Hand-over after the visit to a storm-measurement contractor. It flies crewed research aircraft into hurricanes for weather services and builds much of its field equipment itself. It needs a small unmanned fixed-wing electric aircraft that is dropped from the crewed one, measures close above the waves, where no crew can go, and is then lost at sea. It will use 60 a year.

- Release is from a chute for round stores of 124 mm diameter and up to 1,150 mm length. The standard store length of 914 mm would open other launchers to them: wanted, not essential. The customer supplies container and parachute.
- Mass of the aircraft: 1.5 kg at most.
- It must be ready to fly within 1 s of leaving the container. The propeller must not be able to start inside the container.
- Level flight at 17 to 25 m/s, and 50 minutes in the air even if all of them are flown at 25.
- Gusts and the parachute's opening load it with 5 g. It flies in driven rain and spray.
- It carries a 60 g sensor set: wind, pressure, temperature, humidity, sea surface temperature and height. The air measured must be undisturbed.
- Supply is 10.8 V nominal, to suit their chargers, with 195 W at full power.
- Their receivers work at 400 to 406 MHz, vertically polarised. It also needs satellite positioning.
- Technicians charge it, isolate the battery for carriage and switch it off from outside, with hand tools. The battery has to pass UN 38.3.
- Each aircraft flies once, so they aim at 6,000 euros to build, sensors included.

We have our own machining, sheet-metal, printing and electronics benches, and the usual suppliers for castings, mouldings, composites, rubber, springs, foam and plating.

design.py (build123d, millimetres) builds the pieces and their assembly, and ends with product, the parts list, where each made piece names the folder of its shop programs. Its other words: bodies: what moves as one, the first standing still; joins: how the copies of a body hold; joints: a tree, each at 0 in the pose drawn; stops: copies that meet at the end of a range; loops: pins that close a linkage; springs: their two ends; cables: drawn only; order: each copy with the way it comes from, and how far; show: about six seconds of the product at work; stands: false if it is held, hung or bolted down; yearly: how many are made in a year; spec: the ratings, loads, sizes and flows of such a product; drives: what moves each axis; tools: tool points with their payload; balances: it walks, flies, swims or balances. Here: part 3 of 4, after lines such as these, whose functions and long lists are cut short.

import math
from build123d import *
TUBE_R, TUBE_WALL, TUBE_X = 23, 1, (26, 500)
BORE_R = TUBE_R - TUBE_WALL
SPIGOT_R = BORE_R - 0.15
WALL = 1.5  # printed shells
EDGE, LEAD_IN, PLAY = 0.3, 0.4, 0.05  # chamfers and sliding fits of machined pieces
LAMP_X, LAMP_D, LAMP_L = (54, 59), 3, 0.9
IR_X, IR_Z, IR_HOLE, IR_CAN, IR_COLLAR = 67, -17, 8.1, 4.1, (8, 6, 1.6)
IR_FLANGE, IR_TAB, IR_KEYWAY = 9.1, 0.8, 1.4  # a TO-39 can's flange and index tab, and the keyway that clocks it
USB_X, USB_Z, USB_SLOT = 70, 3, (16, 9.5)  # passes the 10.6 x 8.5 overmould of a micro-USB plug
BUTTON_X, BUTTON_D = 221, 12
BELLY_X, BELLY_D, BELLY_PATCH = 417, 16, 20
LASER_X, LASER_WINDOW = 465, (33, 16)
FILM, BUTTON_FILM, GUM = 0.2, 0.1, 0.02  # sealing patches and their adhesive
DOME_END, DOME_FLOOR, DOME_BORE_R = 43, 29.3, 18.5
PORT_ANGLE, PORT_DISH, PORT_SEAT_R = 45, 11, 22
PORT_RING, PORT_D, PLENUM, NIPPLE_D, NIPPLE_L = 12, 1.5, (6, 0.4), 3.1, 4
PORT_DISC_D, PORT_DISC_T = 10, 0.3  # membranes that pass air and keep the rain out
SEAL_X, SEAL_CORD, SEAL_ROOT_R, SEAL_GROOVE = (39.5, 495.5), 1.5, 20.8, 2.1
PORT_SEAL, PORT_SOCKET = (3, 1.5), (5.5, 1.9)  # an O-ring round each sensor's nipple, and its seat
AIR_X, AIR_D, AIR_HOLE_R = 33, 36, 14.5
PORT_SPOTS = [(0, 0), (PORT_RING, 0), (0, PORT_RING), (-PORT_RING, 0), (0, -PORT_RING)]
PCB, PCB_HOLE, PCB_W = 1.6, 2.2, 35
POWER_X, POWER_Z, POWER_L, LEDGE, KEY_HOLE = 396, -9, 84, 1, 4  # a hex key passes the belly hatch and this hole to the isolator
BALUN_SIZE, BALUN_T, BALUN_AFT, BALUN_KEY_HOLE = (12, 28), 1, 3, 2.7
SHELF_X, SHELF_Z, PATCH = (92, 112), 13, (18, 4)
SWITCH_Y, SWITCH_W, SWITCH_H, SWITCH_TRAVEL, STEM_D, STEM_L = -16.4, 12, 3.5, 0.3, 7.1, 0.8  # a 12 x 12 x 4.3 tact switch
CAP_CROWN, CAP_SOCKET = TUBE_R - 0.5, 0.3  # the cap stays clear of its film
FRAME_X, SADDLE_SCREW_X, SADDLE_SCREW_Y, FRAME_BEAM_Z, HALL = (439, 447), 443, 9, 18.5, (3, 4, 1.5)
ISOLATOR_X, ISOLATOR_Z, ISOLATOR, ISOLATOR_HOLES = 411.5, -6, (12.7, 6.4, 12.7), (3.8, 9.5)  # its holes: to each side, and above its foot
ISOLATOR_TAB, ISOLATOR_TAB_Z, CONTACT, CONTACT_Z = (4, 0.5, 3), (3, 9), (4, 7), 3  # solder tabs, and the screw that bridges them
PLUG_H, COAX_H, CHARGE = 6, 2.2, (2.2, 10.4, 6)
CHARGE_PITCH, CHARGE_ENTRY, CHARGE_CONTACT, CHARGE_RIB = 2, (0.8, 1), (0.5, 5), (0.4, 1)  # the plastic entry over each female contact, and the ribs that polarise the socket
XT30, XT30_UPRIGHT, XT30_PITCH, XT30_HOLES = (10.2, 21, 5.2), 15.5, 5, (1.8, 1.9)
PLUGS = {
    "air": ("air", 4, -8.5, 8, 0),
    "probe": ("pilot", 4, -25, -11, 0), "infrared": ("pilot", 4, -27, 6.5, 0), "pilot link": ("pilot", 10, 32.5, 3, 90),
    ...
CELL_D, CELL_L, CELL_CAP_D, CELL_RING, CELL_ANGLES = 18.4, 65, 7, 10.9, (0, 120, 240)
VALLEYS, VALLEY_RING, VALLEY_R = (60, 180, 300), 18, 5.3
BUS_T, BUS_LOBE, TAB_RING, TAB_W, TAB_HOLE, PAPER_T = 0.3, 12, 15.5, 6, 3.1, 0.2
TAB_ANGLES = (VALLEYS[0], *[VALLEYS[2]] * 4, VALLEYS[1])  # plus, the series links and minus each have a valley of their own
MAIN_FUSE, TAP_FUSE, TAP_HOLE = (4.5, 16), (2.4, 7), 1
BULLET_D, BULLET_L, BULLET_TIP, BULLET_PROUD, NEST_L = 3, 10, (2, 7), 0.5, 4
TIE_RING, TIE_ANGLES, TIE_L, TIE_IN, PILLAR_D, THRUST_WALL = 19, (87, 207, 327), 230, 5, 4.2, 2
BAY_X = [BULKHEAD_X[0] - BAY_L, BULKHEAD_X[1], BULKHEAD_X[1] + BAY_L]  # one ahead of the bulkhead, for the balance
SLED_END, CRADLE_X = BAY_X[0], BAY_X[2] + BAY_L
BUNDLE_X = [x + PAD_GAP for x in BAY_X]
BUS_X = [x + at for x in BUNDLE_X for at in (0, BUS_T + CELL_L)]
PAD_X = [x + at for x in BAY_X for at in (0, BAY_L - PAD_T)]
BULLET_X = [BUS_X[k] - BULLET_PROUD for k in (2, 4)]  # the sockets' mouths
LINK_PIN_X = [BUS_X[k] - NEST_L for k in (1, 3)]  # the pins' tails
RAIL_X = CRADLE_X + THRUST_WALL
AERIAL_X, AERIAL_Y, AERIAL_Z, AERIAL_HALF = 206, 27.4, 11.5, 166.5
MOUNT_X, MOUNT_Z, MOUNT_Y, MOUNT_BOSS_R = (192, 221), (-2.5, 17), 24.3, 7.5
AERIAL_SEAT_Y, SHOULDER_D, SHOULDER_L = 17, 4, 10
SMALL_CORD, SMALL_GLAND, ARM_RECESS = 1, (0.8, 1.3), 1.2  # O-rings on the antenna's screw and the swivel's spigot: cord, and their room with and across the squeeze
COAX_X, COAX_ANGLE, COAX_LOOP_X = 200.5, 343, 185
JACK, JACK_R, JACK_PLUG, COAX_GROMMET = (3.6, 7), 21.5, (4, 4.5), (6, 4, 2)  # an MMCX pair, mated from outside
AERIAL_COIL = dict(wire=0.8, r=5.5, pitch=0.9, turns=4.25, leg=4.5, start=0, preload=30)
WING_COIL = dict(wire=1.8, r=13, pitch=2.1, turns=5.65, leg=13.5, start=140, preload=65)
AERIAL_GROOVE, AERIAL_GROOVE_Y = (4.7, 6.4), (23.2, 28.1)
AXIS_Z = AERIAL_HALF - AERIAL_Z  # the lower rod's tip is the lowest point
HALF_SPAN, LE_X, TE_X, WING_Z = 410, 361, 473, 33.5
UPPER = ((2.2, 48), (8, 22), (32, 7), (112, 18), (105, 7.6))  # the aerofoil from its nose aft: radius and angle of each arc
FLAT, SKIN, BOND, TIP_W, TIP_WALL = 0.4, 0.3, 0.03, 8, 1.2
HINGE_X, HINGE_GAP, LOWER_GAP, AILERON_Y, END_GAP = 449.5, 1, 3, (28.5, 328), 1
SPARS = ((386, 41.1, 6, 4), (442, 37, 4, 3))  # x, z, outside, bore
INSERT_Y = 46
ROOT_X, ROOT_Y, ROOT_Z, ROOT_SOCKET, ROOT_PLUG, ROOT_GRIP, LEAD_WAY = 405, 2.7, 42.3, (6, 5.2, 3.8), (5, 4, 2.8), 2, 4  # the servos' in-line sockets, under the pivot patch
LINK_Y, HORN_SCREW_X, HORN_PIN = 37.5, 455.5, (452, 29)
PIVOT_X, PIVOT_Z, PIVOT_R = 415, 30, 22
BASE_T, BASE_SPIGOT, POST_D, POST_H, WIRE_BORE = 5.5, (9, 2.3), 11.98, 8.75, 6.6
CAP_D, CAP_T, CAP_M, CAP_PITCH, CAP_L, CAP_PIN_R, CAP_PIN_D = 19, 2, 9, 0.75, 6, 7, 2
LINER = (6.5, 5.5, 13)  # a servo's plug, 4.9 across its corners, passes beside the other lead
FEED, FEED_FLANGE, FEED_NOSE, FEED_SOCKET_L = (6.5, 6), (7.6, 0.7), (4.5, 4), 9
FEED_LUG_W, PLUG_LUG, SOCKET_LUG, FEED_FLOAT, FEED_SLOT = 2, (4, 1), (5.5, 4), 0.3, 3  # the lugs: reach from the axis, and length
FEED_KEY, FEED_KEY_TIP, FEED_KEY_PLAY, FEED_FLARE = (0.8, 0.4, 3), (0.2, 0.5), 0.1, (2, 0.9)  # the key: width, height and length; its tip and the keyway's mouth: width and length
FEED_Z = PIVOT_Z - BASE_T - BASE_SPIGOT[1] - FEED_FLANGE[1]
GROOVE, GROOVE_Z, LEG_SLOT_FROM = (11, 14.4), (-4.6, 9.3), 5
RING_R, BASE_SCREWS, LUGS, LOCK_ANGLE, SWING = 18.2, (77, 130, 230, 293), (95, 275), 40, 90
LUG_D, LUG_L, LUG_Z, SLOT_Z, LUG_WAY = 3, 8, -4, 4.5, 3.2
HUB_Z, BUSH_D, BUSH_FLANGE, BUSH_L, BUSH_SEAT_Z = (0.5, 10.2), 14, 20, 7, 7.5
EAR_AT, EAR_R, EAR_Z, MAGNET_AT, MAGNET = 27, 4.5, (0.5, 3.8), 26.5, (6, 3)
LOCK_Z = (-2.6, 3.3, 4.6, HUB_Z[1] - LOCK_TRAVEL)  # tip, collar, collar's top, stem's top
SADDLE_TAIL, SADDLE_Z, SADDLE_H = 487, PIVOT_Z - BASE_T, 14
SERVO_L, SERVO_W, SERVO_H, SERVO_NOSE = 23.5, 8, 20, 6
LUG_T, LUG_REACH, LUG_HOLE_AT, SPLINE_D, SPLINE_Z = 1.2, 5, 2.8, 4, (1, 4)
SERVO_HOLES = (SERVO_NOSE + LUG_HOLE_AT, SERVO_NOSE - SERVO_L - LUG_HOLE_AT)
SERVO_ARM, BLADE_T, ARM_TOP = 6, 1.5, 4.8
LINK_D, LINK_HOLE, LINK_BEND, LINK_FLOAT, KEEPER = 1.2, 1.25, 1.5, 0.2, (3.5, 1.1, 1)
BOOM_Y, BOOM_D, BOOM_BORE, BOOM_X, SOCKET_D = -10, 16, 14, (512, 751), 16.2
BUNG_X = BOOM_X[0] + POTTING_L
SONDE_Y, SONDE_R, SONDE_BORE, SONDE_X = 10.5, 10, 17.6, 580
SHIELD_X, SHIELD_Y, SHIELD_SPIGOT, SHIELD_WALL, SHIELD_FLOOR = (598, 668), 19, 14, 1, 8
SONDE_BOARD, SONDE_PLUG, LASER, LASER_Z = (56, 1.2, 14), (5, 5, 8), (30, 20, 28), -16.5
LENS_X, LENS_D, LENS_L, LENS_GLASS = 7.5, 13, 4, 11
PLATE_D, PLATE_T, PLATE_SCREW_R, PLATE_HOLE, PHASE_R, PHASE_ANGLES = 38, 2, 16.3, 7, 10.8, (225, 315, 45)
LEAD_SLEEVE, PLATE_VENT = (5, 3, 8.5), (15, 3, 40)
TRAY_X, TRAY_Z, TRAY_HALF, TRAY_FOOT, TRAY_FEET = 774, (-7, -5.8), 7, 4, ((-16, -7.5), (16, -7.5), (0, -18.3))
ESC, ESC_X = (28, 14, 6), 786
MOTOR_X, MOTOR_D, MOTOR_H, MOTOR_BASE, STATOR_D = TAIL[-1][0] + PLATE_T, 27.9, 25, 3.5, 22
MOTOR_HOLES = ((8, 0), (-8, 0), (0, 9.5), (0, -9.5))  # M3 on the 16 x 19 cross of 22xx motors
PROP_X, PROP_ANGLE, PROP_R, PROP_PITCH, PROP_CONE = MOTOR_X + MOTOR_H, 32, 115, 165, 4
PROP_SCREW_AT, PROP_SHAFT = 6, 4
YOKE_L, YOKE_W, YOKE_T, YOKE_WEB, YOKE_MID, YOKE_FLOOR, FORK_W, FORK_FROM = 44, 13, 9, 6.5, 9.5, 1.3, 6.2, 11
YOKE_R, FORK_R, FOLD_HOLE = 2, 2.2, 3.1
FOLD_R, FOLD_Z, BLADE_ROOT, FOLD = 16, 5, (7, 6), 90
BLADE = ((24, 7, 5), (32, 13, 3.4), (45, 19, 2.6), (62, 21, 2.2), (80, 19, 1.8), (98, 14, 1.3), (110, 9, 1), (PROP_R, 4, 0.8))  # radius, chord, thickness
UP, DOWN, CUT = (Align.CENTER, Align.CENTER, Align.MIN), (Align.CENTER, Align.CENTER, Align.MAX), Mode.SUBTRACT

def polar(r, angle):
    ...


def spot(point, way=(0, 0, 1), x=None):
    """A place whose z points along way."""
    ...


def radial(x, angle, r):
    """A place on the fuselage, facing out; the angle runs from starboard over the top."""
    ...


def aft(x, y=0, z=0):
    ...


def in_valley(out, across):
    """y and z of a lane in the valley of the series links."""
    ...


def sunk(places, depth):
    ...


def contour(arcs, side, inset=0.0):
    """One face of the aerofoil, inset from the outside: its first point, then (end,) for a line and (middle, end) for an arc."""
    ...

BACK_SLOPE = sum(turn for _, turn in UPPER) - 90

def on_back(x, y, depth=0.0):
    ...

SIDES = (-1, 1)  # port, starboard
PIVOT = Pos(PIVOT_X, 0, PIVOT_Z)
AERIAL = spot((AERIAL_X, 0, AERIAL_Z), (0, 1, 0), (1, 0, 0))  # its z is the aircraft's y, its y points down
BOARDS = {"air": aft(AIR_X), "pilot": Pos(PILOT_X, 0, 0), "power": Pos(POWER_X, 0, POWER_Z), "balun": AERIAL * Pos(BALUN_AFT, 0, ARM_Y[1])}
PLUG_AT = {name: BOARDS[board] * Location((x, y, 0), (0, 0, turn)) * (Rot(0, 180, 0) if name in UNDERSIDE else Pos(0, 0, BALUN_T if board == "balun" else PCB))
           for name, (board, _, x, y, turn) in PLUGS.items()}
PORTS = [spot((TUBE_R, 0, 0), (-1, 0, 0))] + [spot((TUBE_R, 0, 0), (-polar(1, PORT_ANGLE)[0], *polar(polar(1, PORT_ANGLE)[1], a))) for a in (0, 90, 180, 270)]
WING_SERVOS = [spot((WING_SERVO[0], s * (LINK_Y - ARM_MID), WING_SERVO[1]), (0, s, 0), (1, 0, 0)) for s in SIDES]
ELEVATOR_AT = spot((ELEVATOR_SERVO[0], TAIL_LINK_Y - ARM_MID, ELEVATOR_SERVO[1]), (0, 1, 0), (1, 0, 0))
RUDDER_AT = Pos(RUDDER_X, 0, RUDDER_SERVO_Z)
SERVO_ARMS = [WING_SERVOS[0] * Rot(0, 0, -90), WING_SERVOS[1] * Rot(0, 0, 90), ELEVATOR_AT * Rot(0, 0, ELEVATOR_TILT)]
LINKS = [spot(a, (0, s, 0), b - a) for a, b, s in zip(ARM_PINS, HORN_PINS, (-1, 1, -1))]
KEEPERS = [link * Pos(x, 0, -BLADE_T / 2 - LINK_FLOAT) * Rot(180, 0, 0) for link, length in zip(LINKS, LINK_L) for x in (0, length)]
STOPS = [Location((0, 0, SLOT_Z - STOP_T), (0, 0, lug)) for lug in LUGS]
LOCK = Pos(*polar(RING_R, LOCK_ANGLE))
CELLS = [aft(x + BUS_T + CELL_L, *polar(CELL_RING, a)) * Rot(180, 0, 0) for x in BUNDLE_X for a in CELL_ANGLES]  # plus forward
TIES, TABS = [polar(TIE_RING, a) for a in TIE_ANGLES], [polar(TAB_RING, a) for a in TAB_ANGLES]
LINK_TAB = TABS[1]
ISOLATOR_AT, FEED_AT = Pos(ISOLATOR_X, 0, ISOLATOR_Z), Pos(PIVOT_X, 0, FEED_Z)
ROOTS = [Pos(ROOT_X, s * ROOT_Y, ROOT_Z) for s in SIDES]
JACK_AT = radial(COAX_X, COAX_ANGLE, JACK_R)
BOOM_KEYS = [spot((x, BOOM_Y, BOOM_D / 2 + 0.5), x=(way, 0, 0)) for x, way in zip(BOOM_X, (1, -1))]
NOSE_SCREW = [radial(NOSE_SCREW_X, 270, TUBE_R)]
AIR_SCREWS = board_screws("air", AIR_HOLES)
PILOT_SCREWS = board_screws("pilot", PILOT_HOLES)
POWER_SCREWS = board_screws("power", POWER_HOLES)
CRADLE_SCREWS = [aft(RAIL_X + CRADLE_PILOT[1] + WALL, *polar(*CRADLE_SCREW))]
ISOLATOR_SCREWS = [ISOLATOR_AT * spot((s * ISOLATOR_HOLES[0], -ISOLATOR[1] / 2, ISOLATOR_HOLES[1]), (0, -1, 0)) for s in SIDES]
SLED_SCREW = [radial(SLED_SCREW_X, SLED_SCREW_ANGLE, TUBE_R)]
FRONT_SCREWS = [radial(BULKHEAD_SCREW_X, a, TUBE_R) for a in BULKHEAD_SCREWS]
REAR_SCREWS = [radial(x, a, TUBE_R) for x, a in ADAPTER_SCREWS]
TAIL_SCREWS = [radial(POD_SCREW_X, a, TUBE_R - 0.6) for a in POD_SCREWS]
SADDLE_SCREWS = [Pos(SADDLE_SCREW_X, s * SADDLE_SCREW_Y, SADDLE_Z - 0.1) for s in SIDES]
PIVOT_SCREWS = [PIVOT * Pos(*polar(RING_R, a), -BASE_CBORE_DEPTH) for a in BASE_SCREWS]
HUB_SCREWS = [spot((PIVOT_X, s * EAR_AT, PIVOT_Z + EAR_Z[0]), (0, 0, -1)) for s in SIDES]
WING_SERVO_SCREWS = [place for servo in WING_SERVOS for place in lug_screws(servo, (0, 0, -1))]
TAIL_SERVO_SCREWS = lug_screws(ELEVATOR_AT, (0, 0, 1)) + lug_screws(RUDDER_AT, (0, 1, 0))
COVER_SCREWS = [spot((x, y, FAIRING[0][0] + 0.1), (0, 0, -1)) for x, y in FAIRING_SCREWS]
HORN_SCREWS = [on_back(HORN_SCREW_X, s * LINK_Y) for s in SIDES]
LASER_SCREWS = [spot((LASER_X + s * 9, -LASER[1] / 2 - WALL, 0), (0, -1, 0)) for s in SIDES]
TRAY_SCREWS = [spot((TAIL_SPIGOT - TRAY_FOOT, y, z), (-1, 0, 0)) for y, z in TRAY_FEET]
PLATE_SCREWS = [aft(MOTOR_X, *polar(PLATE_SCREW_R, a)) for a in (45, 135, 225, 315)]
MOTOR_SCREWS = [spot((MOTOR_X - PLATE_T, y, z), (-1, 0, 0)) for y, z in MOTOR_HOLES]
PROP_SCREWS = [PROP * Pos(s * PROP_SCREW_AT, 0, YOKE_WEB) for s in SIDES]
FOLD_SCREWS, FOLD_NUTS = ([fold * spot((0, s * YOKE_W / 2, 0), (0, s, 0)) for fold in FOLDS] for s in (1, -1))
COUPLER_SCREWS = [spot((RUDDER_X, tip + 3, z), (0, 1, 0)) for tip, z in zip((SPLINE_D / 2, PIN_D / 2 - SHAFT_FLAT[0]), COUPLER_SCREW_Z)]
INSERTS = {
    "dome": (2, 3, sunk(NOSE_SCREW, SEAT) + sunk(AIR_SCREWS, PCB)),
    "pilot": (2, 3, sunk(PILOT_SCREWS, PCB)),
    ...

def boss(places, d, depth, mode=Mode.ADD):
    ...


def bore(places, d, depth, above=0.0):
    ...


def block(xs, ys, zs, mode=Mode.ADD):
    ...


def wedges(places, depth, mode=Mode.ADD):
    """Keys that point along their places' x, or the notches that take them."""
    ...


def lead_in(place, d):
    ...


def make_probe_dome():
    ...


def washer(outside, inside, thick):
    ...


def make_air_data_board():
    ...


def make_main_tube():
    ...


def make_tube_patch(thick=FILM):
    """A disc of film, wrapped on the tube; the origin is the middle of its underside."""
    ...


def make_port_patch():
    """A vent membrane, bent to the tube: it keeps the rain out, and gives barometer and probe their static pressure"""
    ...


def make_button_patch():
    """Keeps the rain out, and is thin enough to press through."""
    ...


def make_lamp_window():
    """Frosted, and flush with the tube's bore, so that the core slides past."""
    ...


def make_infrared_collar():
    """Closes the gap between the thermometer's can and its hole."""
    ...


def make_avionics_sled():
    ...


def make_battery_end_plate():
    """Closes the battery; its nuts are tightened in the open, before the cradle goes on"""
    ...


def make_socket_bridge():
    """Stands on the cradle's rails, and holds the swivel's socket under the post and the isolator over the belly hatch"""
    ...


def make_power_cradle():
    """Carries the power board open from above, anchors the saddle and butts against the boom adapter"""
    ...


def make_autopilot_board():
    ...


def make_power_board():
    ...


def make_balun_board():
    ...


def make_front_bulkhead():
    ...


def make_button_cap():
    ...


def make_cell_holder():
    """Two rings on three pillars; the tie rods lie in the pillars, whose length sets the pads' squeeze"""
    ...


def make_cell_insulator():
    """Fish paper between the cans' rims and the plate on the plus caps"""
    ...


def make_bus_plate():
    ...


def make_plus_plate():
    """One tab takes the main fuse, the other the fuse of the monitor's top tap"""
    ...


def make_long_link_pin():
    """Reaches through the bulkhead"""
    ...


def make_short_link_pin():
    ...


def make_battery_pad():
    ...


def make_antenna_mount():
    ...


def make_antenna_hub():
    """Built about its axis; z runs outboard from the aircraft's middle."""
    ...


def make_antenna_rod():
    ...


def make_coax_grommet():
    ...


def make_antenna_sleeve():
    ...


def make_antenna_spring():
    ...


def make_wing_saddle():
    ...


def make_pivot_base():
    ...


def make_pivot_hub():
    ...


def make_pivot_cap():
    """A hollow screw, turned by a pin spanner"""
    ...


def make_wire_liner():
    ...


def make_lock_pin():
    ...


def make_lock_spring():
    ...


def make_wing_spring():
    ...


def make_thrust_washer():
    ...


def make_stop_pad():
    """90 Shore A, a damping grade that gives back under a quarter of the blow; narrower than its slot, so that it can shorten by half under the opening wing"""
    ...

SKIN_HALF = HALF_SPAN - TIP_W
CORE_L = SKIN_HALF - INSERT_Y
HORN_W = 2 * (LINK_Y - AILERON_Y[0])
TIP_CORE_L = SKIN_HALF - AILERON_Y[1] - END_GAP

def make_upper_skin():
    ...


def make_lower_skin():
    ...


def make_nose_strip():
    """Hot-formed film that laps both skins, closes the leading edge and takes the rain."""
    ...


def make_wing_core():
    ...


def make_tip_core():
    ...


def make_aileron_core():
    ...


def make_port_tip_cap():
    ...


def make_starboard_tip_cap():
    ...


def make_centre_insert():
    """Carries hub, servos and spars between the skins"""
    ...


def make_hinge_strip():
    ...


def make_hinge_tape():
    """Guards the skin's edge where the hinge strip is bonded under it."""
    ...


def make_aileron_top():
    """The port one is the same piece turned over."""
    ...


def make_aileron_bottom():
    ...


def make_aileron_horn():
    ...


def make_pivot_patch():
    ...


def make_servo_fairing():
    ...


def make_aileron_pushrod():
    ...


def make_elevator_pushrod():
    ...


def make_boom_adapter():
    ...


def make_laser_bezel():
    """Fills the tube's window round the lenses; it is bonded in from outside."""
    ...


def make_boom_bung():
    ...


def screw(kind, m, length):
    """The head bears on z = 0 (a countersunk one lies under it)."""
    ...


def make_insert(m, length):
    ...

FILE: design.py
def make_lock_nut():
    with BuildPart() as nut:
        with BuildSketch():
            RegularPolygon(5.5 / 2, 6, major_radius=False)
        extrude(amount=2.4)
        Cylinder(5.4 / 2, 4, align=UP)
        fillet(nut.edges().sort_by(Axis.Z)[-1], 0.6)
        Hole(3 / 2)
    return nut.part


def make_shoulder_screw():
    with BuildPart() as piece:
        Cylinder(SHOULDER_D / 2, SHOULDER_L, align=UP)
        boss([Pos(0, 0, SHOULDER_L + 3)], 7, 3)
        chamfer(piece.edges().sort_by(Axis.Z)[-1], 0.3)
        Cylinder(1.1, 1.5, align=DOWN)
        boss([Pos(0, 0, -1.5)], 3, 5.5)
        with BuildSketch(Plane.XY.offset(SHOULDER_L + 3)):
            RegularPolygon(1, 6, major_radius=False)
        extrude(amount=-1.5, mode=CUT)
    return piece.part


def bush(inside, outside, length, flange=0, thick=0):
    """A flange's underside, or a plain bush's end, lies on z = 0."""
    with BuildPart() as piece:
        Cylinder(outside / 2, length - thick, align=DOWN)
        chamfer(piece.edges().sort_by(Axis.Z)[0], 0.3)
        if flange:
            Cylinder(flange / 2, thick, align=UP)
        Hole(inside / 2 + 0.02)
    return piece.part


def slug(d, length, edge):
    with BuildPart() as piece:
        Cylinder(d / 2, length, align=UP)
        chamfer(piece.edges().filter_by(GeomType.CIRCLE), edge)
    return piece.part


def brick(length, width, height, edge=0.3):
    with BuildPart() as piece:
        Box(length, width, height, align=UP)
        chamfer(piece.edges().filter_by(Axis.Z), edge)
    return piece.part


def make_cell():
    """A flat-top cell: its cap stands only as high as the insulator is thick."""
    with BuildPart() as cell:
        add(slug(CELL_D, CELL_L - PAPER_T, 0.4))
        Cylinder(CELL_CAP_D / 2, CELL_L, align=UP)
    return cell.part


def o_ring(inside, cord):
    with BuildPart() as seal:
        Torus((inside + cord) / 2, cord / 2)
    return seal.part


def make_port_disc():
    with BuildPart() as vent:
        Cylinder(PORT_DISC_D / 2, PORT_DISC_T, align=UP)
    return vent.part


def make_pushrod_keeper():
    """Three sprung jaws grip the wire."""
    with BuildPart() as retainer:
        add(washer(*KEEPER))
        with PolarLocations(KEEPER[0] / 5, 3):
            Box(2 * KEEPER[0] / 5, 0.25, KEEPER[2], align=UP, mode=CUT)
    return retainer.part


def make_tie_rod():
    with BuildPart() as rod:
        Cylinder(2 / 2, TIE_L, align=DOWN)
        chamfer(rod.edges().sort_by(Axis.Z)[0], 0.24)
    return rod.part


def make_tie_nut():
    with BuildPart() as nut:
        with BuildSketch():
            RegularPolygon(4 / 2, 6, major_radius=False)
            Circle(2 / 2, mode=CUT)
        extrude(amount=1.6)
    return nut.part


def make_boom():
    with BuildPart() as boom:
        boss([aft(BOOM_X[1], BOOM_Y)], BOOM_D, BOOM_X[1] - BOOM_X[0])
        bore([aft(BOOM_X[1], BOOM_Y)], BOOM_BORE, BOOM_X[1] - BOOM_X[0])
        wedges(BOOM_KEYS, 2, CUT)
    return boom.part


def make_pressure_sensor():
    with BuildPart() as sensor:
        Box(7, 7, 3.5, align=UP)
        Cylinder(NIPPLE_D / 2, 3.5 + NIPPLE_L, align=UP)
        chamfer(sensor.edges().sort_by(Axis.Z)[-1], EDGE)
        bore([Pos(0, 0, 3.5 + NIPPLE_L)], 1.2, 5)
    return sensor.part


def make_infrared_sensor():
    with BuildPart() as sensor:
        Cylinder(IR_FLANGE / 2, 0.5, align=DOWN)
        block((0, IR_FLANGE / 2 + IR_TAB), (-IR_TAB / 2, IR_TAB / 2), (-0.5, 0))
        Cylinder(4.1, IR_CAN, align=DOWN)
        bore([Pos(0, 0, -3.9)], 3.5, 1)
        with PolarLocations(2.54, 4, 45):
            Cylinder(0.25, 5, align=UP)
    return sensor.part


def make_plug(ways):
    """A 1 mm top-entry header with its keyed plug in it."""
    with BuildPart() as plug:
        Box(ways + 2, 2.9, 4.25, align=UP)
        Box(ways + 1, 2.8, PLUG_H, align=UP)
    return plug.part


def make_coax_plug():
    with BuildPart() as plug:
        Box(2.6, 2.6, 0.4, align=UP)
        Cylinder(1.1, COAX_H, align=UP)
        block((0, 3), (-0.8, 0.8), (0.7, COAX_H))
    return plug.part


def make_power_plug():
    """A right-angle XT30 pair; the origin lies between its two pins, and it points along y."""
    with BuildPart() as plug:
        block((-XT30[0] / 2, XT30[0] / 2), (2, XT30[1]), (0, XT30[2]))
        chamfer(plug.edges().filter_by(Axis.Y).group_by(Axis.X)[0], 1.4)
        boss([spot((s * XT30_PITCH / 2, 2, XT30[2] / 2), (0, 1, 0)) for s in SIDES], 1.5, 2.7)
    return plug.part


def make_battery_plug():
    """An upright XT30 pair; the origin lies between its two pins."""
    with BuildPart() as plug:
        Box(XT30[0], XT30[2], XT30_UPRIGHT, align=UP)
        chamfer(plug.edges().filter_by(Axis.Z).group_by(Axis.X)[0], 1.4)
    return plug.part


def make_charge_socket():
    """Its taps are always live, so the contacts are female and sunk in the housing, where the isolator's key can't reach them."""
    ways = [Pos(0, k * CHARGE_PITCH, CHARGE[2]) for k in range(-2, 3)]
    with BuildPart() as socket:
        Box(*CHARGE, align=UP)
        with Locations(*((-CHARGE[0] / 2, s * 2 * CHARGE_PITCH) for s in SIDES)):
            Box(*CHARGE_RIB, CHARGE[2], align=(Align.MAX, Align.CENTER, Align.MIN))
        bore(ways, *CHARGE_ENTRY)
        bore(ways, *CHARGE_CONTACT)
        for way in ways:
            lead_in(way, CHARGE_ENTRY[0])
    return socket.part


def make_link_socket():
    """Its mouth lies on z = 0."""
    with BuildPart() as socket:
        Cylinder(BULLET_D / 2, BULLET_L, align=UP)
        Cylinder(BULLET_TIP[0] / 2, BULLET_TIP[1] + 0.5, align=UP, mode=CUT)
        Cone(BULLET_TIP[0] / 2 + EDGE, BULLET_TIP[0] / 2, EDGE, align=UP, mode=CUT)
    return socket.part


def make_isolator_body():
    """A funnel in its foot leads the key to the contact screw."""
    with BuildPart() as body:
        add(brick(*ISOLATOR))
        with Locations(*((-ISOLATOR[0] / 2, 0, z) for z in ISOLATOR_TAB_Z)):
            Box(*ISOLATOR_TAB, align=(Align.MAX, Align.CENTER, Align.CENTER))
        Cone(2.6, 1.5, CONTACT_Z - 1, align=UP, mode=CUT)
        Cylinder(1.5, CONTACT_Z, align=UP, mode=CUT)
        bore([Pos(0, 0, CONTACT_Z + CONTACT[1])], CONTACT[0] + 0.1, CONTACT[1] + 0.8)
        bore([ISOLATOR_AT.inverse() * place for place in ISOLATOR_SCREWS], 2.2, ISOLATOR[1])
    return body.part


def make_isolator_screw():
    with BuildPart() as contact:
        boss([Pos(0, 0, CONTACT_Z + CONTACT[1])], *CONTACT)
        with BuildSketch(Plane.XY.offset(CONTACT_Z)):
            RegularPolygon(2.5 / 2, 6, major_radius=False)
        extrude(amount=2, mode=CUT)
    return contact.part


def feed_rib(reach, *steps, mode=Mode.ADD):
    """A key, keyway or lug of the swivel's connector, from the axis out along x; each step is a width and its z."""
    with BuildSketch(Plane.YZ) as rib:
        Polygon(*((s * width / 2, z) for s in SIDES for width, z in steps[::s]), align=None)
    extrude(rib.sketch, amount=reach, dir=(1, 0, 0), mode=mode)


def make_swivel_plug():
    """Its mating face lies on z = 0."""
    (key_w, key_h, key_l), lug_top = FEED_KEY, FEED_FLANGE[1] + PLUG_LUG[1]
    with BuildPart() as plug:
        Cylinder(FEED_NOSE[0] / 2, FEED_NOSE[1], align=DOWN)
        chamfer(plug.edges().sort_by(Axis.Z)[0], LEAD_IN)
        for d, length in (FEED, FEED_FLANGE):
            Cylinder(d / 2, length, align=UP)
        feed_rib(-FEED_NOSE[0] / 2 - key_h, (FEED_KEY_TIP[0], -key_l), (key_w, FEED_KEY_TIP[1] - key_l), (key_w, 0))
        feed_rib(PLUG_LUG[0], (FEED_LUG_W, 0), (FEED_LUG_W, lug_top - EDGE), (FEED_LUG_W - 2 * EDGE, lug_top))
    return plug.part


def make_swivel_socket():
    """It stands on the floor of its seat without glue; its lug reaches under the rim of the tube's hole, which keeps it in."""
    way_w = FEED_KEY[0] + 2 * FEED_KEY_PLAY
    with BuildPart() as socket:
        Cylinder(FEED[0] / 2, FEED_SOCKET_L, align=DOWN)
        feed_rib(SOCKET_LUG[0], (FEED_LUG_W - 2 * LEAD_IN, -SOCKET_LUG[1]), (FEED_LUG_W, LEAD_IN - SOCKET_LUG[1]), (FEED_LUG_W, 0))
        bore([Pos(0, 0, 0)], FEED_NOSE[0] + 0.1, FEED_NOSE[1] + 0.2)
        lead_in(Pos(0, 0, 0), FEED_NOSE[0] + 0.1)
        feed_rib(-FEED_NOSE[0] / 2 - FEED_KEY[1] - FEED_KEY_PLAY, (way_w, -FEED_NOSE[1]), (way_w, -FEED_FLARE[1]), (FEED_FLARE[0], 0), mode=CUT)
    return socket.part


def make_root_socket():
    """Its mouth lies on x = 0."""
    with BuildPart() as socket:
        Box(*ROOT_SOCKET, align=(Align.MAX, Align.CENTER, Align.CENTER))
        Box(ROOT_PLUG[0] - ROOT_GRIP, *ROOT_PLUG[1:], align=(Align.MAX, Align.CENTER, Align.CENTER), mode=CUT)
    return socket.part


def make_root_plug():
    with BuildPart() as plug:
        with Locations((ROOT_GRIP, 0, 0)):
            Box(*ROOT_PLUG, align=(Align.MAX, Align.CENTER, Align.CENTER))
    return plug.part


def make_aerial_jack():
    with BuildPart() as jack:
        Cylinder(JACK[0] / 2, JACK[1], align=DOWN)
        Hole(2.4 / 2, 3)
    return jack.part


def make_aerial_plug():
    """Its lead leaves at a right angle."""
    with BuildPart() as plug:
        Cylinder(JACK_PLUG[0] / 2, JACK_PLUG[1], align=UP)
        chamfer(plug.edges().sort_by(Axis.Z)[-1], EDGE)
        Cylinder(2.4 / 2, 2.8, align=DOWN)
    return plug.part


def make_switch_body():
    with BuildPart() as body:
        add(brick(SWITCH_W, SWITCH_W, SWITCH_H))
        bore([Pos(0, 0, SWITCH_H)], STEM_D + 0.1, 1.5 + SWITCH_TRAVEL)
    return body.part


def make_switch_stem():
    with BuildPart() as stem:
        boss([Pos(0, 0, SWITCH_H + STEM_L)], STEM_D, STEM_L + 1.5)
    return stem.part


def make_laser_altimeter():
    with BuildPart() as laser:
        add(brick(*LASER, 1))
        lenses = [spot((s * LENS_X, 0, -LENS_L), (0, 0, -1)) for s in SIDES]
        boss(lenses, LENS_D, LENS_L)
        bore(lenses, LENS_GLASS, 0.6)
        bore([Pos(-LASER_X, 0, -LASER_Z) * place for place in sunk(LASER_SCREWS, WALL)], 2, 4.5)
    return laser.part


def make_sonde():
    """A strip of board with the pressure sensor, and the stalk of the temperature and humidity sensors."""
    with BuildPart() as sonde:
        for size in (SONDE_BOARD, SONDE_PLUG):
            Box(*size, align=(Align.MIN, Align.CENTER, Align.CENTER))
        with BuildSketch():
            Polygon((54, -0.3), (78, 9), (78, 9.6), (54, 0.3), align=None)
        extrude(amount=2, both=True)
    return sonde.part


def make_servo_case():
    with BuildPart() as case:
        block((SERVO_NOSE - SERVO_L, SERVO_NOSE), (-SERVO_W / 2, SERVO_W / 2), (-SERVO_H, 0))
        fillet(case.edges().filter_by(Axis.Z), 0.8)
        with BuildSketch(Plane.XZ):
            with Locations((SERVO_NOSE - SERVO_L / 2, -SERVO_H / 2)):
                RectangleRounded(SERVO_L + 2 * LUG_REACH, 6, 1.5)
            with Locations(*((x, -SERVO_H / 2) for x in SERVO_HOLES)):
                Circle(1.1, mode=CUT)
        extrude(amount=LUG_T / 2, both=True)
        Cylinder(3.5, SPLINE_Z[0], align=UP)
        bore([Pos(0, 0, SPLINE_Z[0])], SPLINE_D + 0.1, 4)
    return case.part


def make_servo_output():
    with BuildPart() as output:
        boss([Pos(0, 0, SPLINE_Z[1])], SPLINE_D, SPLINE_Z[1] - SPLINE_Z[0] + 3.95)
        bore([Pos(0, 0, SPLINE_Z[1])], 2, 4.5)
    return output.part


def make_servo_arm():
    with BuildPart() as arm:
        boss([Pos(0, 0, ARM_TOP)], 6, ARM_TOP - SPLINE_Z[0] - 0.4)
        with BuildSketch(Plane.XY.offset(ARM_TOP - BLADE_T)):
            SlotCenterPoint((SERVO_ARM / 2, 0), (SERVO_ARM, 0), 3.4)
            with Locations((SERVO_ARM, 0)):
                Circle(LINK_HOLE / 2, mode=CUT)
        extrude(amount=BLADE_T)
        bore([Pos(0, 0, SPLINE_Z[1])], SPLINE_D, 4)
        Hole(1.1)
    return arm.part


def make_motor_base():
    with BuildPart() as base:
        with BuildSketch():
            Circle(MOTOR_D / 2 - 1)
            with PolarLocations(MOTOR_D / 2 - 2, 4, 45):
                Circle(4.6, mode=CUT)
            with Locations(*MOTOR_HOLES):
                Circle(1.5, mode=CUT)
        extrude(amount=MOTOR_BASE)
        Cylinder(4.4, MOTOR_H - 4.5, align=UP)  # the tube that holds both bearings
        Hole(PROP_SHAFT / 2 + 0.05)
    return base.part


def make_motor_windings():
    with BuildPart() as stator:
        boss([Pos(0, 0, MOTOR_H - 4.8)], STATOR_D - 2, MOTOR_H - 5.2 - MOTOR_BASE)
        boss([Pos(0, 0, MOTOR_H - 7)], STATOR_D, 12)
        Hole(4.4)
        with PolarLocations(9.2, 12):
            Box(6.6, 0.9, MOTOR_H, align=UP, mode=CUT)
    return stator.part


def make_motor_bell():
    with BuildPart() as bell:
        boss([Pos(0, 0, MOTOR_H - 2.5)], MOTOR_D, MOTOR_H - MOTOR_BASE - 3.5)
        chamfer(bell.edges().sort_by(Axis.Z)[-1], 0.8)
        bore([Pos(0, 0, MOTOR_H - 4.2)], STATOR_D + 0.5, MOTOR_H)
        with PolarLocations(10.2, 6, 30):
            Box(2, 6, 2 * MOTOR_H, align=UP, mode=CUT)
        boss([Pos(0, 0, MOTOR_H)], 18, 2.5)
        boss([Pos(0, 0, MOTOR_H + 4)], PROP_SHAFT, MOTOR_H + 3.5)
        bore([Pos(s * PROP_SCREW_AT, 0, MOTOR_H) for s in SIDES], 3, 5)
    return bell.part


def make_blade():
    """It hinges about y and points along x; its heel lies on the yoke's floor."""
    eye, wide = BLADE_ROOT
    heel = FOLD_Z - YOKE_FLOOR
    with BuildPart() as blade:
        for k, (r, chord, thick) in enumerate(BLADE):
            twist = math.degrees(math.atan2(PROP_PITCH, 2 * math.pi * r)) if k else 0
            with BuildSketch(Plane.YZ.offset(r - FOLD_R)):
                with Locations((0, (r - BLADE[0][0]) * math.tan(math.radians(PROP_CONE)))):
                    Ellipse(min(chord, wide - 0.2) / 2 if not k else chord / 2, thick / 2, rotation=twist)
        loft()
        with BuildSketch(Plane.XZ):
            Circle(eye / 2)
            Polygon((0, -eye / 2), (2, -heel), (6, -heel), (9, -2.7), (9, 2.7), (0, eye / 2), align=None)
            Circle(FOLD_HOLE / 2, mode=CUT)
        extrude(amount=wide / 2, both=True)
    return blade.part


# ================================================================ the aircraft
FLOOR = Pos(0, 0, AXIS_Z)
STARBOARD = spot((0, 0, 0), (0, 1, 0))
AILERONS = [Pos(0, s * sum(AILERON_Y) / 2, 0) for s in SIDES]


def turned_over(plane):
    """End for end and upside down, about the x of this plane."""
    return plane * Rot(180, 0, 0) * plane.inverse()


def copies(piece, places):
    return [FLOOR * place * piece for place in places]


def inserts(m, length):
    return copies(make_insert(m, length), [place for size in INSERTS.values() if size[:2] == (m, length) for place in size[2]])


def plugs(kind):
    return [PLUG_AT[name] for name in PLUGS if PLUGS[name][1] == kind]


PIVOT_PATCH_AT = Location(((contour(UPPER, 1)[-4][1] + contour(UPPER, 1)[-3][0]) / 2).rotate(Axis.X, 90), (0, BACK_SLOPE - UPPER[-1][1], 0)) * Pos(0, 0, GUM)
SWITCH_AT = spot((BUTTON_X, SWITCH_Y, 0), (0, -1, 0), (1, 0, 0))
WING_SPRING_AT = PIVOT * Pos(0, 0, GROOVE_Z[0] + WING_COIL["wire"] / 2 + 0.1)
AERIAL_SPRING_AT = AERIAL * Pos(0, 0, AERIAL_GROOVE_Y[0] + AERIAL_COIL["wire"] / 2 + 0.13)
HALL_AT = Pos(PIVOT_X + MAGNET_AT, 0, SPIGOT_R - 2.6)
BEAD = (2, 4)
BEADS = [aft(BUNDLE_X[2] + x, *tuple(Vector(polar(CELL_RING, CELL_ANGLES[2])) + Vector(polar((CELL_D + BEAD[0]) / 2, 330)))[:2]) for x in (50, 26)]  # the monitor's, and the charger's
LEAD_SLEEVES = [aft(MOTOR_X + 1.5 - LEAD_SLEEVE[2], *polar(PHASE_R, a)) for a in PHASE_ANGLES]
MAIN_FUSE_AT = aft(BUS_X[0] + BUS_T, *TABS[0])
TAP_FUSES = [aft(x, *LINK_TAB) for x in (BUS_X[0] + BUS_T, *(mouth + BULLET_L for mouth in BULLET_X))]  # at their source: on the plus plate, and in the sockets' solder cups
ESC_AT = Pos(ESC_X, 0, TRAY_Z[0] - ESC[2])
SONDE_AT = Pos(SHIELD_X[0] - 18, SONDE_Y, 0)
SCREWS = {
    "Short screw": ("pan", 2, 3, HORN_SCREWS), "Small screw": ("pan", 2, 4, NOSE_SCREW + WING_SERVO_SCREWS + TAIL_SERVO_SCREWS + sunk(SERVO_ARMS, -ARM_TOP)),
    "Board screw": ("pan", 2, 5, AIR_SCREWS + PILOT_SCREWS + POWER_SCREWS + LASER_SCREWS + CRADLE_SCREWS), "Tail screw": ("cap", 2, 5, PLATE_SCREWS), "Tray screw": ("cap", 2, 8, TRAY_SCREWS),
    "Fairing screw": ("sunk", 2, 12, COVER_SCREWS), "Hull screw": ("button", 2.5, 6, FRONT_SCREWS + SLED_SCREW + REAR_SCREWS + TAIL_SCREWS),
    "Saddle screw": ("sunk", 2.5, 10, SADDLE_SCREWS), "Hub screw": ("button", 2.5, 8, HUB_SCREWS),
    "Base screw": ("cap", 3, 6, PIVOT_SCREWS), "Motor screw": ("button", 3, 5, MOTOR_SCREWS), "Yoke screw": ("cap", 3, 10, PROP_SCREWS),
    "Blade screw": ("button", 3, 18, FOLD_SCREWS), "Set screw": ("set", 2, 3, COUPLER_SCREWS), "Isolator fixing": ("pan", 2, 10, ISOLATOR_SCREWS)}


def screws(name):
    return copies(screw(*SCREWS[name][:3]), SCREWS[name][3])


# ================================================================ cables
RED, BLACK, GREY, ORANGE, WHITE = (f"{colour} silicone" for colour in ("red", "black", "grey", "orange", "white"))
CORE_D, POWER_D = 0.8, 2.6  # 30 and 16 AWG
PAIR, THREE, FOUR = (WHITE, BLACK), (RED, BLACK, ORANGE), (RED, BLACK, ORANGE, WHITE)


def at(*point):
    """A point of the aircraft as it stands."""
    return [round(v, 3) for v in Vector(*point) + Vector(0, 0, AXIS_Z)]


def cable(d, finish, corners, rides=lambda point: "fuselage"):
    """A lead through these corners, bent round them; rides tells the body that a point moves with."""
    corners = [Vector(c) for c in corners]
    ways = [(b - a).normalized() for a, b in zip(corners, corners[1:])]
    points = [(corners[0], ways[0])]
    for corner, before, after in zip(corners[1:], ways, ways[1:]):
        reach = max(3.2 * d * math.tan(math.radians(before.get_angle(after)) / 2), d)
        points += [(corner - before * reach, before), (corner + after * reach, after)]
    points.append((corners[-1], ways[-1]))
    return {"d": d, "finish": finish, "through": [[rides(point), at(point), [round(v, 3) for v in way]] for point, way in points]}


def harness(colours, corners, spread=1.0, **more):
    """Thin cores that run side by side through the same corners; spread leaves room between them."""
    corners = [Vector(c) for c in corners]
    ways = [(b - a).normalized() for a, b in zip(corners, corners[1:])]
    cores = []
    for k, colour in enumerate(colours):
        side = Plane(corners[0], z_dir=ways[0]).x_dir.rotate(Axis((0, 0, 0), ways[0]), 360 * k / len(colours)) * spread * CORE_D / 2 / math.sin(math.pi / len(colours))
        path = [corners[0] + side]
        for corner, before, after in zip(corners[1:], ways, ways[1:]):
            mitre = (before + after).normalized()
            path.append(corner + side - before * side.dot(mitre) / before.dot(mitre))
            side -= mitre * 2 * side.dot(mitre)
        cores.append(cable(CORE_D, colour, [*path, corners[-1] + side], **more))
    return cores


def lead(plug, rise, across=0):
    """A lead's first two corners: the top of its plug, and so far above it."""
    return [(PLUG_AT[plug] * Pos(across, 0, PLUG_H + k)).position for k in (0, rise)]


def coax(plug, run):
    return [(PLUG_AT[plug] * Pos(3 + k, 0, 1.45)).position for k in (0, run)]

def power(plug, side, run=5):
    return [(PLUG_AT[plug] * Pos(side * XT30_PITCH / 2, XT30[1] + k, XT30[2] / 2)).position for k in (0, run)]


def battery_lead(side):
    """The last two corners, down into the battery's plug."""
    return [(PLUG_AT["battery"] * Pos(side * XT30_PITCH / 2, 0, XT30_UPRIGHT + k)).position for k in (3.25 * POWER_D, 0)]


def servo_lead(servo, run):
    return [(servo * Pos(SERVO_NOSE - SERVO_L - k, 0, 3 - SERVO_H)).position for k in (run, 0)]


def lane(y, z, *stations):
    return [(x, y, z) for x in stations]


def through_boom(y, z, across, high, start=486):
    """From a lane beside the altimeter over to one in the boom."""
    return [(start, y, z), *lane(BOOM_Y + across, high, start + 19, 756)]


def isolator_lead(k):
    """The last two corners, from ahead onto one of the isolator's tabs."""
    return [(ISOLATOR_AT * Pos(-ISOLATOR[0] / 2 - ISOLATOR_TAB[0] - run, 0, ISOLATOR_TAB_Z[k])).position for run in (5.5, 0)]


def wing_lead(k):
    """From a servo to its socket under the pivot patch."""
    s, (ahead, case), y = SIDES[k], servo_lead(WING_SERVOS[k], 3.7), SIDES[k] * ROOT_Y
    return harness(THREE, [case, ahead, (ahead.X, s * 6.5, ahead.Z), (377, s * 6.5, ahead.Z), (383, y, 35), (391.5, y, 35), *lane(y, ROOT_Z, 391.5, ROOT_X - ROOT_SOCKET[0])], rides=lambda point: "wing")


def swivel_lead(s):
    """Up the post, and round a loop that lets its plug be lifted out of the wing, and takes the quarter turn."""
    foot = FEED_Z + FEED[1]
    return harness(THREE, [(PIVOT_X, s, foot), *lane(s, ROOT_Z, PIVOT_X, PIVOT_X + 6.3), *lane(s * 7.3, ROOT_Z, PIVOT_X + 6.3, PIVOT_X - 1), *lane(s * ROOT_Y, ROOT_Z, PIVOT_X - 5, ROOT_X + ROOT_GRIP)],
                   rides=lambda point: "wing" if point.Z > PIVOT_Z else "fuselage")


def tap_lead(k, across, way):
    """From a tap's fuse, along the valley's rim, to its way of the cells' plug."""
    start = TAP_FUSES[k].position.X + TAP_FUSE[1]
    return [*lane(*LINK_TAB, start, start + 2), *lane(*in_valley(19.6, across), start + 8, 356), *lead("cells", 3.3, way)[::-1]]


def bead_lead(k, out, across, way):
    x, y, z = BEADS[k].position
    return harness(PAIR, [*lane(y, z, x + BEAD[1], x + BEAD[1] + 1.5), *lane(*in_valley(out, across), x + BEAD[1] + 6.5, 356), *lead("cells", 3.9, way)[::-1]])


def on_jack(x, z):
    return (JACK_AT * Pos(x, 0, z)).position


WINGS = ("port", "starboard")
LINK_LANE, POTTED = (6.3, 17.6), 1.4
ESC_Z, ESC_ENDS, WINDINGS_X = TRAY_Z[0] - ESC[2] / 2, (ESC_X - ESC[0] / 2, ESC_X + ESC[0] / 2), MOTOR_X + MOTOR_BASE + 0.4
PHASE_Z = ESC_Z - 1.7
BOOM_CORES = [
    cable(POWER_D, RED, [*power("motor", 1, 3), (440, 13.3, -1.5), *through_boom(13.3, -1.5, -1.6, -1.4), *lane(-3, ESC_Z, 767, ESC_ENDS[0])]),
    cable(POWER_D, BLACK, [*power("motor", -1, 3), (437, 16.2, -3.4), *through_boom(16.2, -3.4, 1.6, -1.4, 488.5), *lane(3, ESC_Z, 767, ESC_ENDS[0])]),
    *harness(PAIR, [*lead("throttle", 7.5, 1.5), (430, -9, 6.1), (444, -14.3, 3.8), *through_boom(-14.3, 3.8, 2.1, 1.2), (764, 0, -3), *lane(0, ESC_Z + 2, 767, ESC_ENDS[0])], POTTED),
    *harness(THREE, [*lead("elevator", 5), (444, -18, 2), *through_boom(-18, 2, -2.1, 1.2), *servo_lead(ELEVATOR_AT, 12)], POTTED),
    *harness(THREE, [*lead("rudder", 3.4), (444, -15, 1), *through_boom(-15, 1, 0, 2.3), (768, 7, 4), (777, 11, -5), (785, 11, -13), *lane(4.5, -15, 797, 825), *servo_lead(RUDDER_AT, 5)], POTTED)]
# Rails, all from the battery (3S3P, 10.8 V, 10.5 Ah) through the 30 A fuse on its plus plate, the isolator, a 16 AWG pair and an XT30; a shunt on the power board measures the current:
#   the isolator is worked through the belly hatch, and stays open in the works, in transport and in store: then only the sleeping monitor hangs on the cells (1 uA); shut and switched off, 65 uA flow
#   motor 10.8 V, 18 A, 25 A fuse: on only while the button's latch, the cell monitor, the autopilot's ARM line and the Hall switch (wing out of its tube) all allow it; XT30, 16 AWG pair to the speed controller,
#     three phases to the motor; the controller limits it to 18 A in a climb, and level flight takes 4 A at 17 m/s and 7 A at 25
#   servos 6 V, 5 A (1 A to each, on cores of its own), and logic 5 V, 1 A: two step-down converters behind a 5 A fuse; 3.3 V is made on each board
#   the white button works a latch that no processor holds: one press starts all three rails, the next cuts them, and first warns the autopilot, which puts the monitor to sleep
#   charging from an outside balance charger (3S, 2 A), with the isolator shut: the female socket behind the belly patch gives it plus through a 3 A fuse, minus, both taps and a thermistor of its own,
#     so that it balances, and stops outside 0 to 45 C, while the aircraft is off; each tap is fused with 0.5 A at its plate
# The CAN node on the power board drives the two wing servos through the swivel's plug, and the two tail servos and the throttle through the boom, and reads the Hall switch, the laser altimeter and the sonde.
# The autopilot reads the air-data board, the infrared sensor and the patch antenna; over the link (10 cores) it gets 5 V and CAN, and wakes and reads the monitor of cells, current and thermistor.
CABLES = [
    cable(POWER_D, RED, [*lane(*TABS[0], MAIN_FUSE_AT.position.X + MAIN_FUSE[1], 218), *lane(11, 14.3, 228, 353), (366, 15, 5), (380, 15, 2), *isolator_lead(0)]),
    cable(POWER_D, RED, [*battery_lead(1)[::-1], (385.5, 4, battery_lead(1)[0].Z), *isolator_lead(1)]),
    cable(POWER_D, BLACK, [*lane(*TABS[5], BUS_X[5] + BUS_T, 354.5), (358.5, -9, battery_lead(-1)[0].Z), *battery_lead(-1)]),
    cable(CORE_D, RED, tap_lead(0, 1.2, -2.5)), cable(CORE_D, ORANGE, tap_lead(1, 0, -1.5)), cable(CORE_D, WHITE, tap_lead(2, -1.2, -0.5)),
    *bead_lead(1, 19, -3, 0.8), *bead_lead(0, 17, -3.9, 2.3),
    *harness(PAIR, [*lane(-18.3, 3.6, BUTTON_X + SWITCH_W / 2, 361), *lead("button", 5)[::-1]]),
    cable(2.6, GREY, [*lead("pilot link", LINK_LANE[1] - PCB - PLUG_H, 3.3), *lead("power link", LINK_LANE[1] - POWER_Z - PCB - PLUG_H, 3)[::-1]]),
    *harness(FOUR, [*lead("air", 5), (52, -8.5, 17), (86, -8.5, 17), (86, -11, 11), *lead("probe", 3.4)[::-1]]),  # its loop lets the dome come 50 out of the tube
    *harness(FOUR, [(IR_X, 0, IR_Z + 5), (IR_X, 0, -3.6), (58, 6.5, -3.6), (45.5, 6.5, -3.6), (45.5, 6.5, 12.6), *lead("infrared", 5)[::-1]]),
    cable(1.1, BLACK, [*coax("patch", 5), *lane(5, SHELF_Z + 2, 73, sum(SHELF_X) / 2 - PATCH[0] / 2)]),
    cable(1.3, BLACK, [*coax("radio", 5), *lane(11.8, 13.2, 121, COAX_X), on_jack(0, -JACK[1] - 6), on_jack(0, -JACK[1])]),
    cable(1.3, BLACK, [on_jack(-JACK_PLUG[0] / 2, 3.5), on_jack(COAX_LOOP_X - COAX_X, 3.5), *coax("aerial", AERIAL_X + BALUN_AFT - COAX_LOOP_X)[::-1]],
          rides=lambda point: "antenna" if point.X > AERIAL_X - 4 else "fuselage"),
    *BOOM_CORES,
    *harness(FOUR, [*lead("sonde", 12), (440, -6, 13), (492, -6, 13), *lane(SONDE_Y, 0, 513, SONDE_AT.position.X)]),
    *harness(FOUR, [*lead("laser", 10), *lane(-5, 8.6, 428, LASER_X - LASER[0] / 2)]),
    *harness(THREE, [*lead("hall", 21.6), (HALL_AT.position.X - HALL[0] / 2, -0.5, HALL_AT.position.Z + 0.95)]),
    *harness(2 * THREE, [*lead("wing", 10.3), (PIVOT_X, 0, lead("wing", 10.3)[1].Z), (PIVOT_X, 0, FEED_Z - FEED_SOCKET_L)]),
    *swivel_lead(-1), *swivel_lead(1), *wing_lead(0), *wing_lead(1),
    *(cable(POWER_D, BLACK, [*lane(y, PHASE_Z, ESC_ENDS[1], 803), *lane(wide, PHASE_Z, 809, 824), (838, out, PHASE_Z), (847, out, z), *lane(*polar(PHASE_R, a), 866, WINDINGS_X)])
      for (y, wide, out, z), a in zip(((-5, -5.5, -7.7, -7.7), (3, 4.4, 7.7, -7.7), (5.6, 7.2, 10.6, -4)), PHASE_ANGLES))]


# ================================================================ the assembly
if __name__ == "__main__":
    assembly = Compound(children=[
        FLOOR * make_main_tube(),  # Main tube-1
        FLOOR * make_probe_dome(),  # Probe dome-1
        *copies(make_port_disc(), sunk(PORTS, -PORT_SEAT_R)),  # Port disc
        *copies(o_ring(*PORT_SEAL), [aft(DOME_FLOOR - PORT_SOCKET[1] + PORT_SEAL[1] / 2, y, z) for y, z in PORT_SPOTS]),  # Port seal
        *copies(make_pressure_sensor(), [aft(AIR_X, y, z) * Rot(180, 0, 0) for y, z in PORT_SPOTS]),  # Pressure sensor
        FLOOR * BOARDS["air"] * make_air_data_board(),  # Air data board-1
        *copies(o_ring(2 * SEAL_ROOT_R - 0.1, SEAL_CORD), [aft(x) for x in SEAL_X]),  # Hull seal
        *copies(make_lamp_window(), [Pos(x, 0, TUBE_R) for x in LAMP_X]),  # Lamp window
        FLOOR * radial(BELLY_X, 270, TUBE_R + GUM) * make_tube_patch(),  # Belly patch-1
        FLOOR * radial(USB_X, math.degrees(math.asin(USB_Z / TUBE_R)), TUBE_R + GUM) * make_port_patch(),  # Port patch-1
        FLOOR * radial(BUTTON_X, 180, TUBE_R + GUM) * make_button_patch(),  # Button patch-1
        FLOOR * JACK_AT * Pos(0, 0, BORE_R - JACK_R) * make_coax_grommet(),  # Coax grommet-1
        FLOOR * JACK_AT * make_aerial_jack(),  # Aerial jack-1
        FLOOR * JACK_AT * make_aerial_plug(),  # Aerial plug-1
        FLOOR * make_avionics_sled(),  # Avionics sled-1
        FLOOR * BOARDS["pilot"] * make_autopilot_board(),  # Autopilot board-1
        FLOOR * make_battery_end_plate(),  # Battery end plate-1
        FLOOR * make_power_cradle(),  # Power cradle-1
        FLOOR * make_socket_bridge(),  # Socket bridge-1
        FLOOR * ISOLATOR_AT * make_isolator_body(),  # Isolator body-1
        FLOOR * ISOLATOR_AT * make_isolator_screw(),  # Isolator screw-1
        FLOOR * FEED_AT * make_swivel_socket(),  # Swivel socket-1
        FLOOR * BOARDS["power"] * make_power_board(),  # Power board-1
        FLOOR * Pos(IR_X, 0, IR_Z) * make_infrared_sensor(),  # Infrared sensor-1
        FLOOR * Pos(IR_X, 0, IR_Z - IR_CAN - IR_COLLAR[2]) * make_infrared_collar(),  # Infrared collar-1
        FLOOR * Pos(sum(SHELF_X) / 2, 0, SHELF_Z) * brick(PATCH[0], *PATCH, 1.5),  # Patch antenna-1
        FLOOR * make_front_bulkhead(),  # Front bulkhead-1
        FLOOR * SWITCH_AT * make_switch_body(),  # Switch body-1
        FLOOR * SWITCH_AT * make_switch_stem(),  # Switch stem-1
        FLOOR * SWITCH_AT * Pos(0, 0, SWITCH_H + STEM_L - CAP_SOCKET) * make_button_cap(),  # Button cap-1
        *copies(make_cell(), CELLS),  # Cell
        *copies(make_cell_holder(), [aft(x) for x in BAY_X]),  # Cell holder
        *copies(make_cell_insulator(), [aft(x + BUS_T) for x in BUNDLE_X]),  # Cell insulator
        FLOOR * aft(BUS_X[0]) * make_plus_plate(),  # Plus plate-1
        *copies(make_bus_plate(), [aft(x) * Rot(0, 0, a - VALLEYS[0]) for x, a in zip(BUS_X[1:], TAB_ANGLES[1:])]),  # Bus plate
        FLOOR * aft(LINK_PIN_X[0], *LINK_TAB) * make_long_link_pin(),  # Long link pin-1
        FLOOR * aft(LINK_PIN_X[1], *LINK_TAB) * make_short_link_pin(),  # Short link pin-1
        *copies(make_link_socket(), [aft(x, *LINK_TAB) for x in BULLET_X]),  # Link socket
        FLOOR * MAIN_FUSE_AT * slug(*MAIN_FUSE, 0.3),  # Main fuse-1
        *copies(slug(*TAP_FUSE, 0.1), TAP_FUSES),  # Tap fuse
        *copies(make_tie_rod(), [aft(SLED_END - TIE_IN + TIE_L, y, z) for y, z in TIES]),  # Tie rod
        *copies(make_tie_nut(), [aft(RAIL_X, y, z) for y, z in TIES]),  # Tie nut
        *copies(slug(*BEAD, 0.5), BEADS),  # Thermistor
        *copies(make_battery_pad(), [aft(x) for x in PAD_X]),  # Battery pad
        FLOOR * HALL_AT * brick(*HALL),  # Hall switch-1
        *copies(make_plug(2), plugs(2)),  # Plug 2
        *copies(make_plug(3), plugs(3)),  # Plug 3
        *copies(make_plug(4), plugs(4)),  # Plug 4
        *copies(make_plug(5), plugs(5)),  # Plug 5
        *copies(make_plug(6), plugs(6)),  # Plug 6
        *copies(make_plug(7), plugs(7)),  # Plug 7
        *copies(make_plug(10), plugs(10)),  # Plug 10
        *copies(make_coax_plug(), plugs("coax")),  # Coax plug
        *copies(make_power_plug(), plugs("xt30")),  # Power plug
        *copies(make_battery_plug(), plugs("upright xt30")),  # Battery plug
        *copies(make_charge_socket(), plugs("female")),  # Charge socket
        FLOOR * make_antenna_mount(),  # Antenna mount-1
        FLOOR * AERIAL * make_antenna_hub(),  # Antenna hub-1
        FLOOR * AERIAL_SPRING_AT * make_antenna_spring(),  # Antenna spring-1
        FLOOR * AERIAL * Pos(0, 0, AERIAL_SEAT_Y) * make_shoulder_screw(),  # Shoulder screw-1
        FLOOR * AERIAL * Pos(0, 0, MOUNT_Y - ARM_RECESS - SMALL_GLAND[1] / 2) * o_ring(SHOULDER_D, SMALL_CORD),  # Antenna seal-1
        *copies(make_antenna_rod(), [AERIAL * Rot(0, 0, a) for a in (180, 0)]),  # Antenna rod
        *copies(make_antenna_sleeve(), [spot((AERIAL_X, AERIAL_Y, AERIAL_Z + s * AERIAL_HALF), (0, 0, -s)) for s in (1, -1)]),  # Antenna sleeve
        FLOOR * BOARDS["balun"] * make_balun_board(),  # Balun board-1
        FLOOR * make_wing_saddle(),  # Wing saddle-1
        FLOOR * Pos(PIVOT_X, 0, SADDLE_Z - SMALL_GLAND[0] / 2) * o_ring(BASE_SPIGOT[0], SMALL_CORD),  # Spigot seal-1
        FLOOR * PIVOT * make_pivot_base(),  # Pivot base-1
        FLOOR * FEED_AT * make_swivel_plug(),  # Swivel plug-1
        *copies(slug(LUG_D, LUG_L, 0.3), [PIVOT * Pos(*polar(RING_R, a), LUG_Z) for a in LUGS]),  # Stop lug
        FLOOR * PIVOT * make_thrust_washer(),  # Thrust washer-1
        FLOOR * WING_SPRING_AT * make_wing_spring(),  # Wing spring-1
        FLOOR * PIVOT * make_pivot_hub(),  # Pivot hub-1
        FLOOR * PIVOT * Pos(0, 0, BUSH_SEAT_Z) * bush(12, BUSH_D, BUSH_L, BUSH_FLANGE, 1),  # Pivot bush-1
        FLOOR * PIVOT * Pos(0, 0, POST_H) * make_pivot_cap(),  # Pivot cap-1
        FLOOR * PIVOT * Pos(0, 0, POST_H + CAP_T - LINER[2]) * make_wire_liner(),  # Wire liner-1
        *copies(make_stop_pad(), [PIVOT * place for place in STOPS]),  # Stop pad
        FLOOR * PIVOT * LOCK * make_lock_pin(),  # Lock pin-1
        FLOOR * PIVOT * LOCK * Pos(0, 0, LOCK_Z[2]) * make_lock_spring(),  # Lock spring-1
        FLOOR * PIVOT * Pos(MAGNET_AT, 0, EAR_Z[0]) * slug(*MAGNET, 0.15),  # Magnet-1
        FLOOR * make_centre_insert(),  # Centre insert-1
        *copies(make_root_socket(), ROOTS),  # Root socket
        *copies(make_root_plug(), ROOTS),  # Root plug
        *copies(make_wing_core(), [Pos(0, s * (INSERT_Y + CORE_L / 2), 0) for s in SIDES]),  # Wing core
        *copies(make_tip_core(), [Pos(0, s * (SKIN_HALF - TIP_CORE_L / 2), 0) for s in SIDES]),  # Tip core
        FLOOR * Pos(SPARS[0][0], -SKIN_HALF, SPARS[0][1]) * STARBOARD * washer(*SPARS[0][2:], 2 * SKIN_HALF),  # Main spar-1
        FLOOR * Pos(SPARS[1][0], -SKIN_HALF, SPARS[1][1]) * STARBOARD * washer(*SPARS[1][2:], 2 * SKIN_HALF),  # Rear spar-1
        FLOOR * make_upper_skin(),  # Upper skin-1
        FLOOR * make_lower_skin(),  # Lower skin-1
        FLOOR * make_nose_strip(),  # Nose strip-1
        FLOOR * make_port_tip_cap(),  # Port tip cap-1
        FLOOR * make_starboard_tip_cap(),  # Starboard tip cap-1
        FLOOR * PIVOT_PATCH_AT * make_pivot_patch(),  # Pivot patch-1
        *copies(make_hinge_strip(), AILERONS),  # Hinge strip
        *copies(make_hinge_tape(), AILERONS),  # Hinge tape
        *copies(make_aileron_core(), [Pos(0, s * (sum(AILERON_Y) + HORN_W) / 2, 0) for s in SIDES]),  # Aileron core
        *copies(make_aileron_top(), [AILERONS[0] * turned_over(on_back(HINGE_X, 0) * Pos(0, 0, -SKIN / 2)), AILERONS[1]]),  # Aileron top
        *copies(make_aileron_bottom(), [AILERONS[0] * turned_over(Pos(0, 0, WING_Z + SKIN / 2)), AILERONS[1]]),  # Aileron bottom
        *copies(make_aileron_horn(), [Pos(0, s * LINK_Y, 0) for s in SIDES]),  # Aileron horn
        FLOOR * make_servo_fairing(),  # Servo fairing-1
        *copies(make_servo_case(), [*WING_SERVOS, ELEVATOR_AT, RUDDER_AT]),  # Servo case
        *copies(make_servo_output(), [*WING_SERVOS, ELEVATOR_AT, RUDDER_AT]),  # Servo output
        *copies(make_servo_arm(), SERVO_ARMS),  # Servo arm
        *copies(make_aileron_pushrod(), LINKS[:2]),  # Aileron pushrod
        FLOOR * LINKS[2] * make_elevator_pushrod(),  # Elevator pushrod-1
        *copies(make_pushrod_keeper(), KEEPERS),  # Pushrod keeper
        FLOOR * make_boom_adapter(),  # Boom adapter-1
        FLOOR * Pos(LASER_X, 0, LASER_Z) * make_laser_altimeter(),  # Laser altimeter-1
        FLOOR * make_laser_bezel(),  # Laser bezel-1
        FLOOR * make_boom(),  # Boom-1
        FLOOR * aft(BUNG_X, BOOM_Y) * make_boom_bung(),  # Boom bung-1
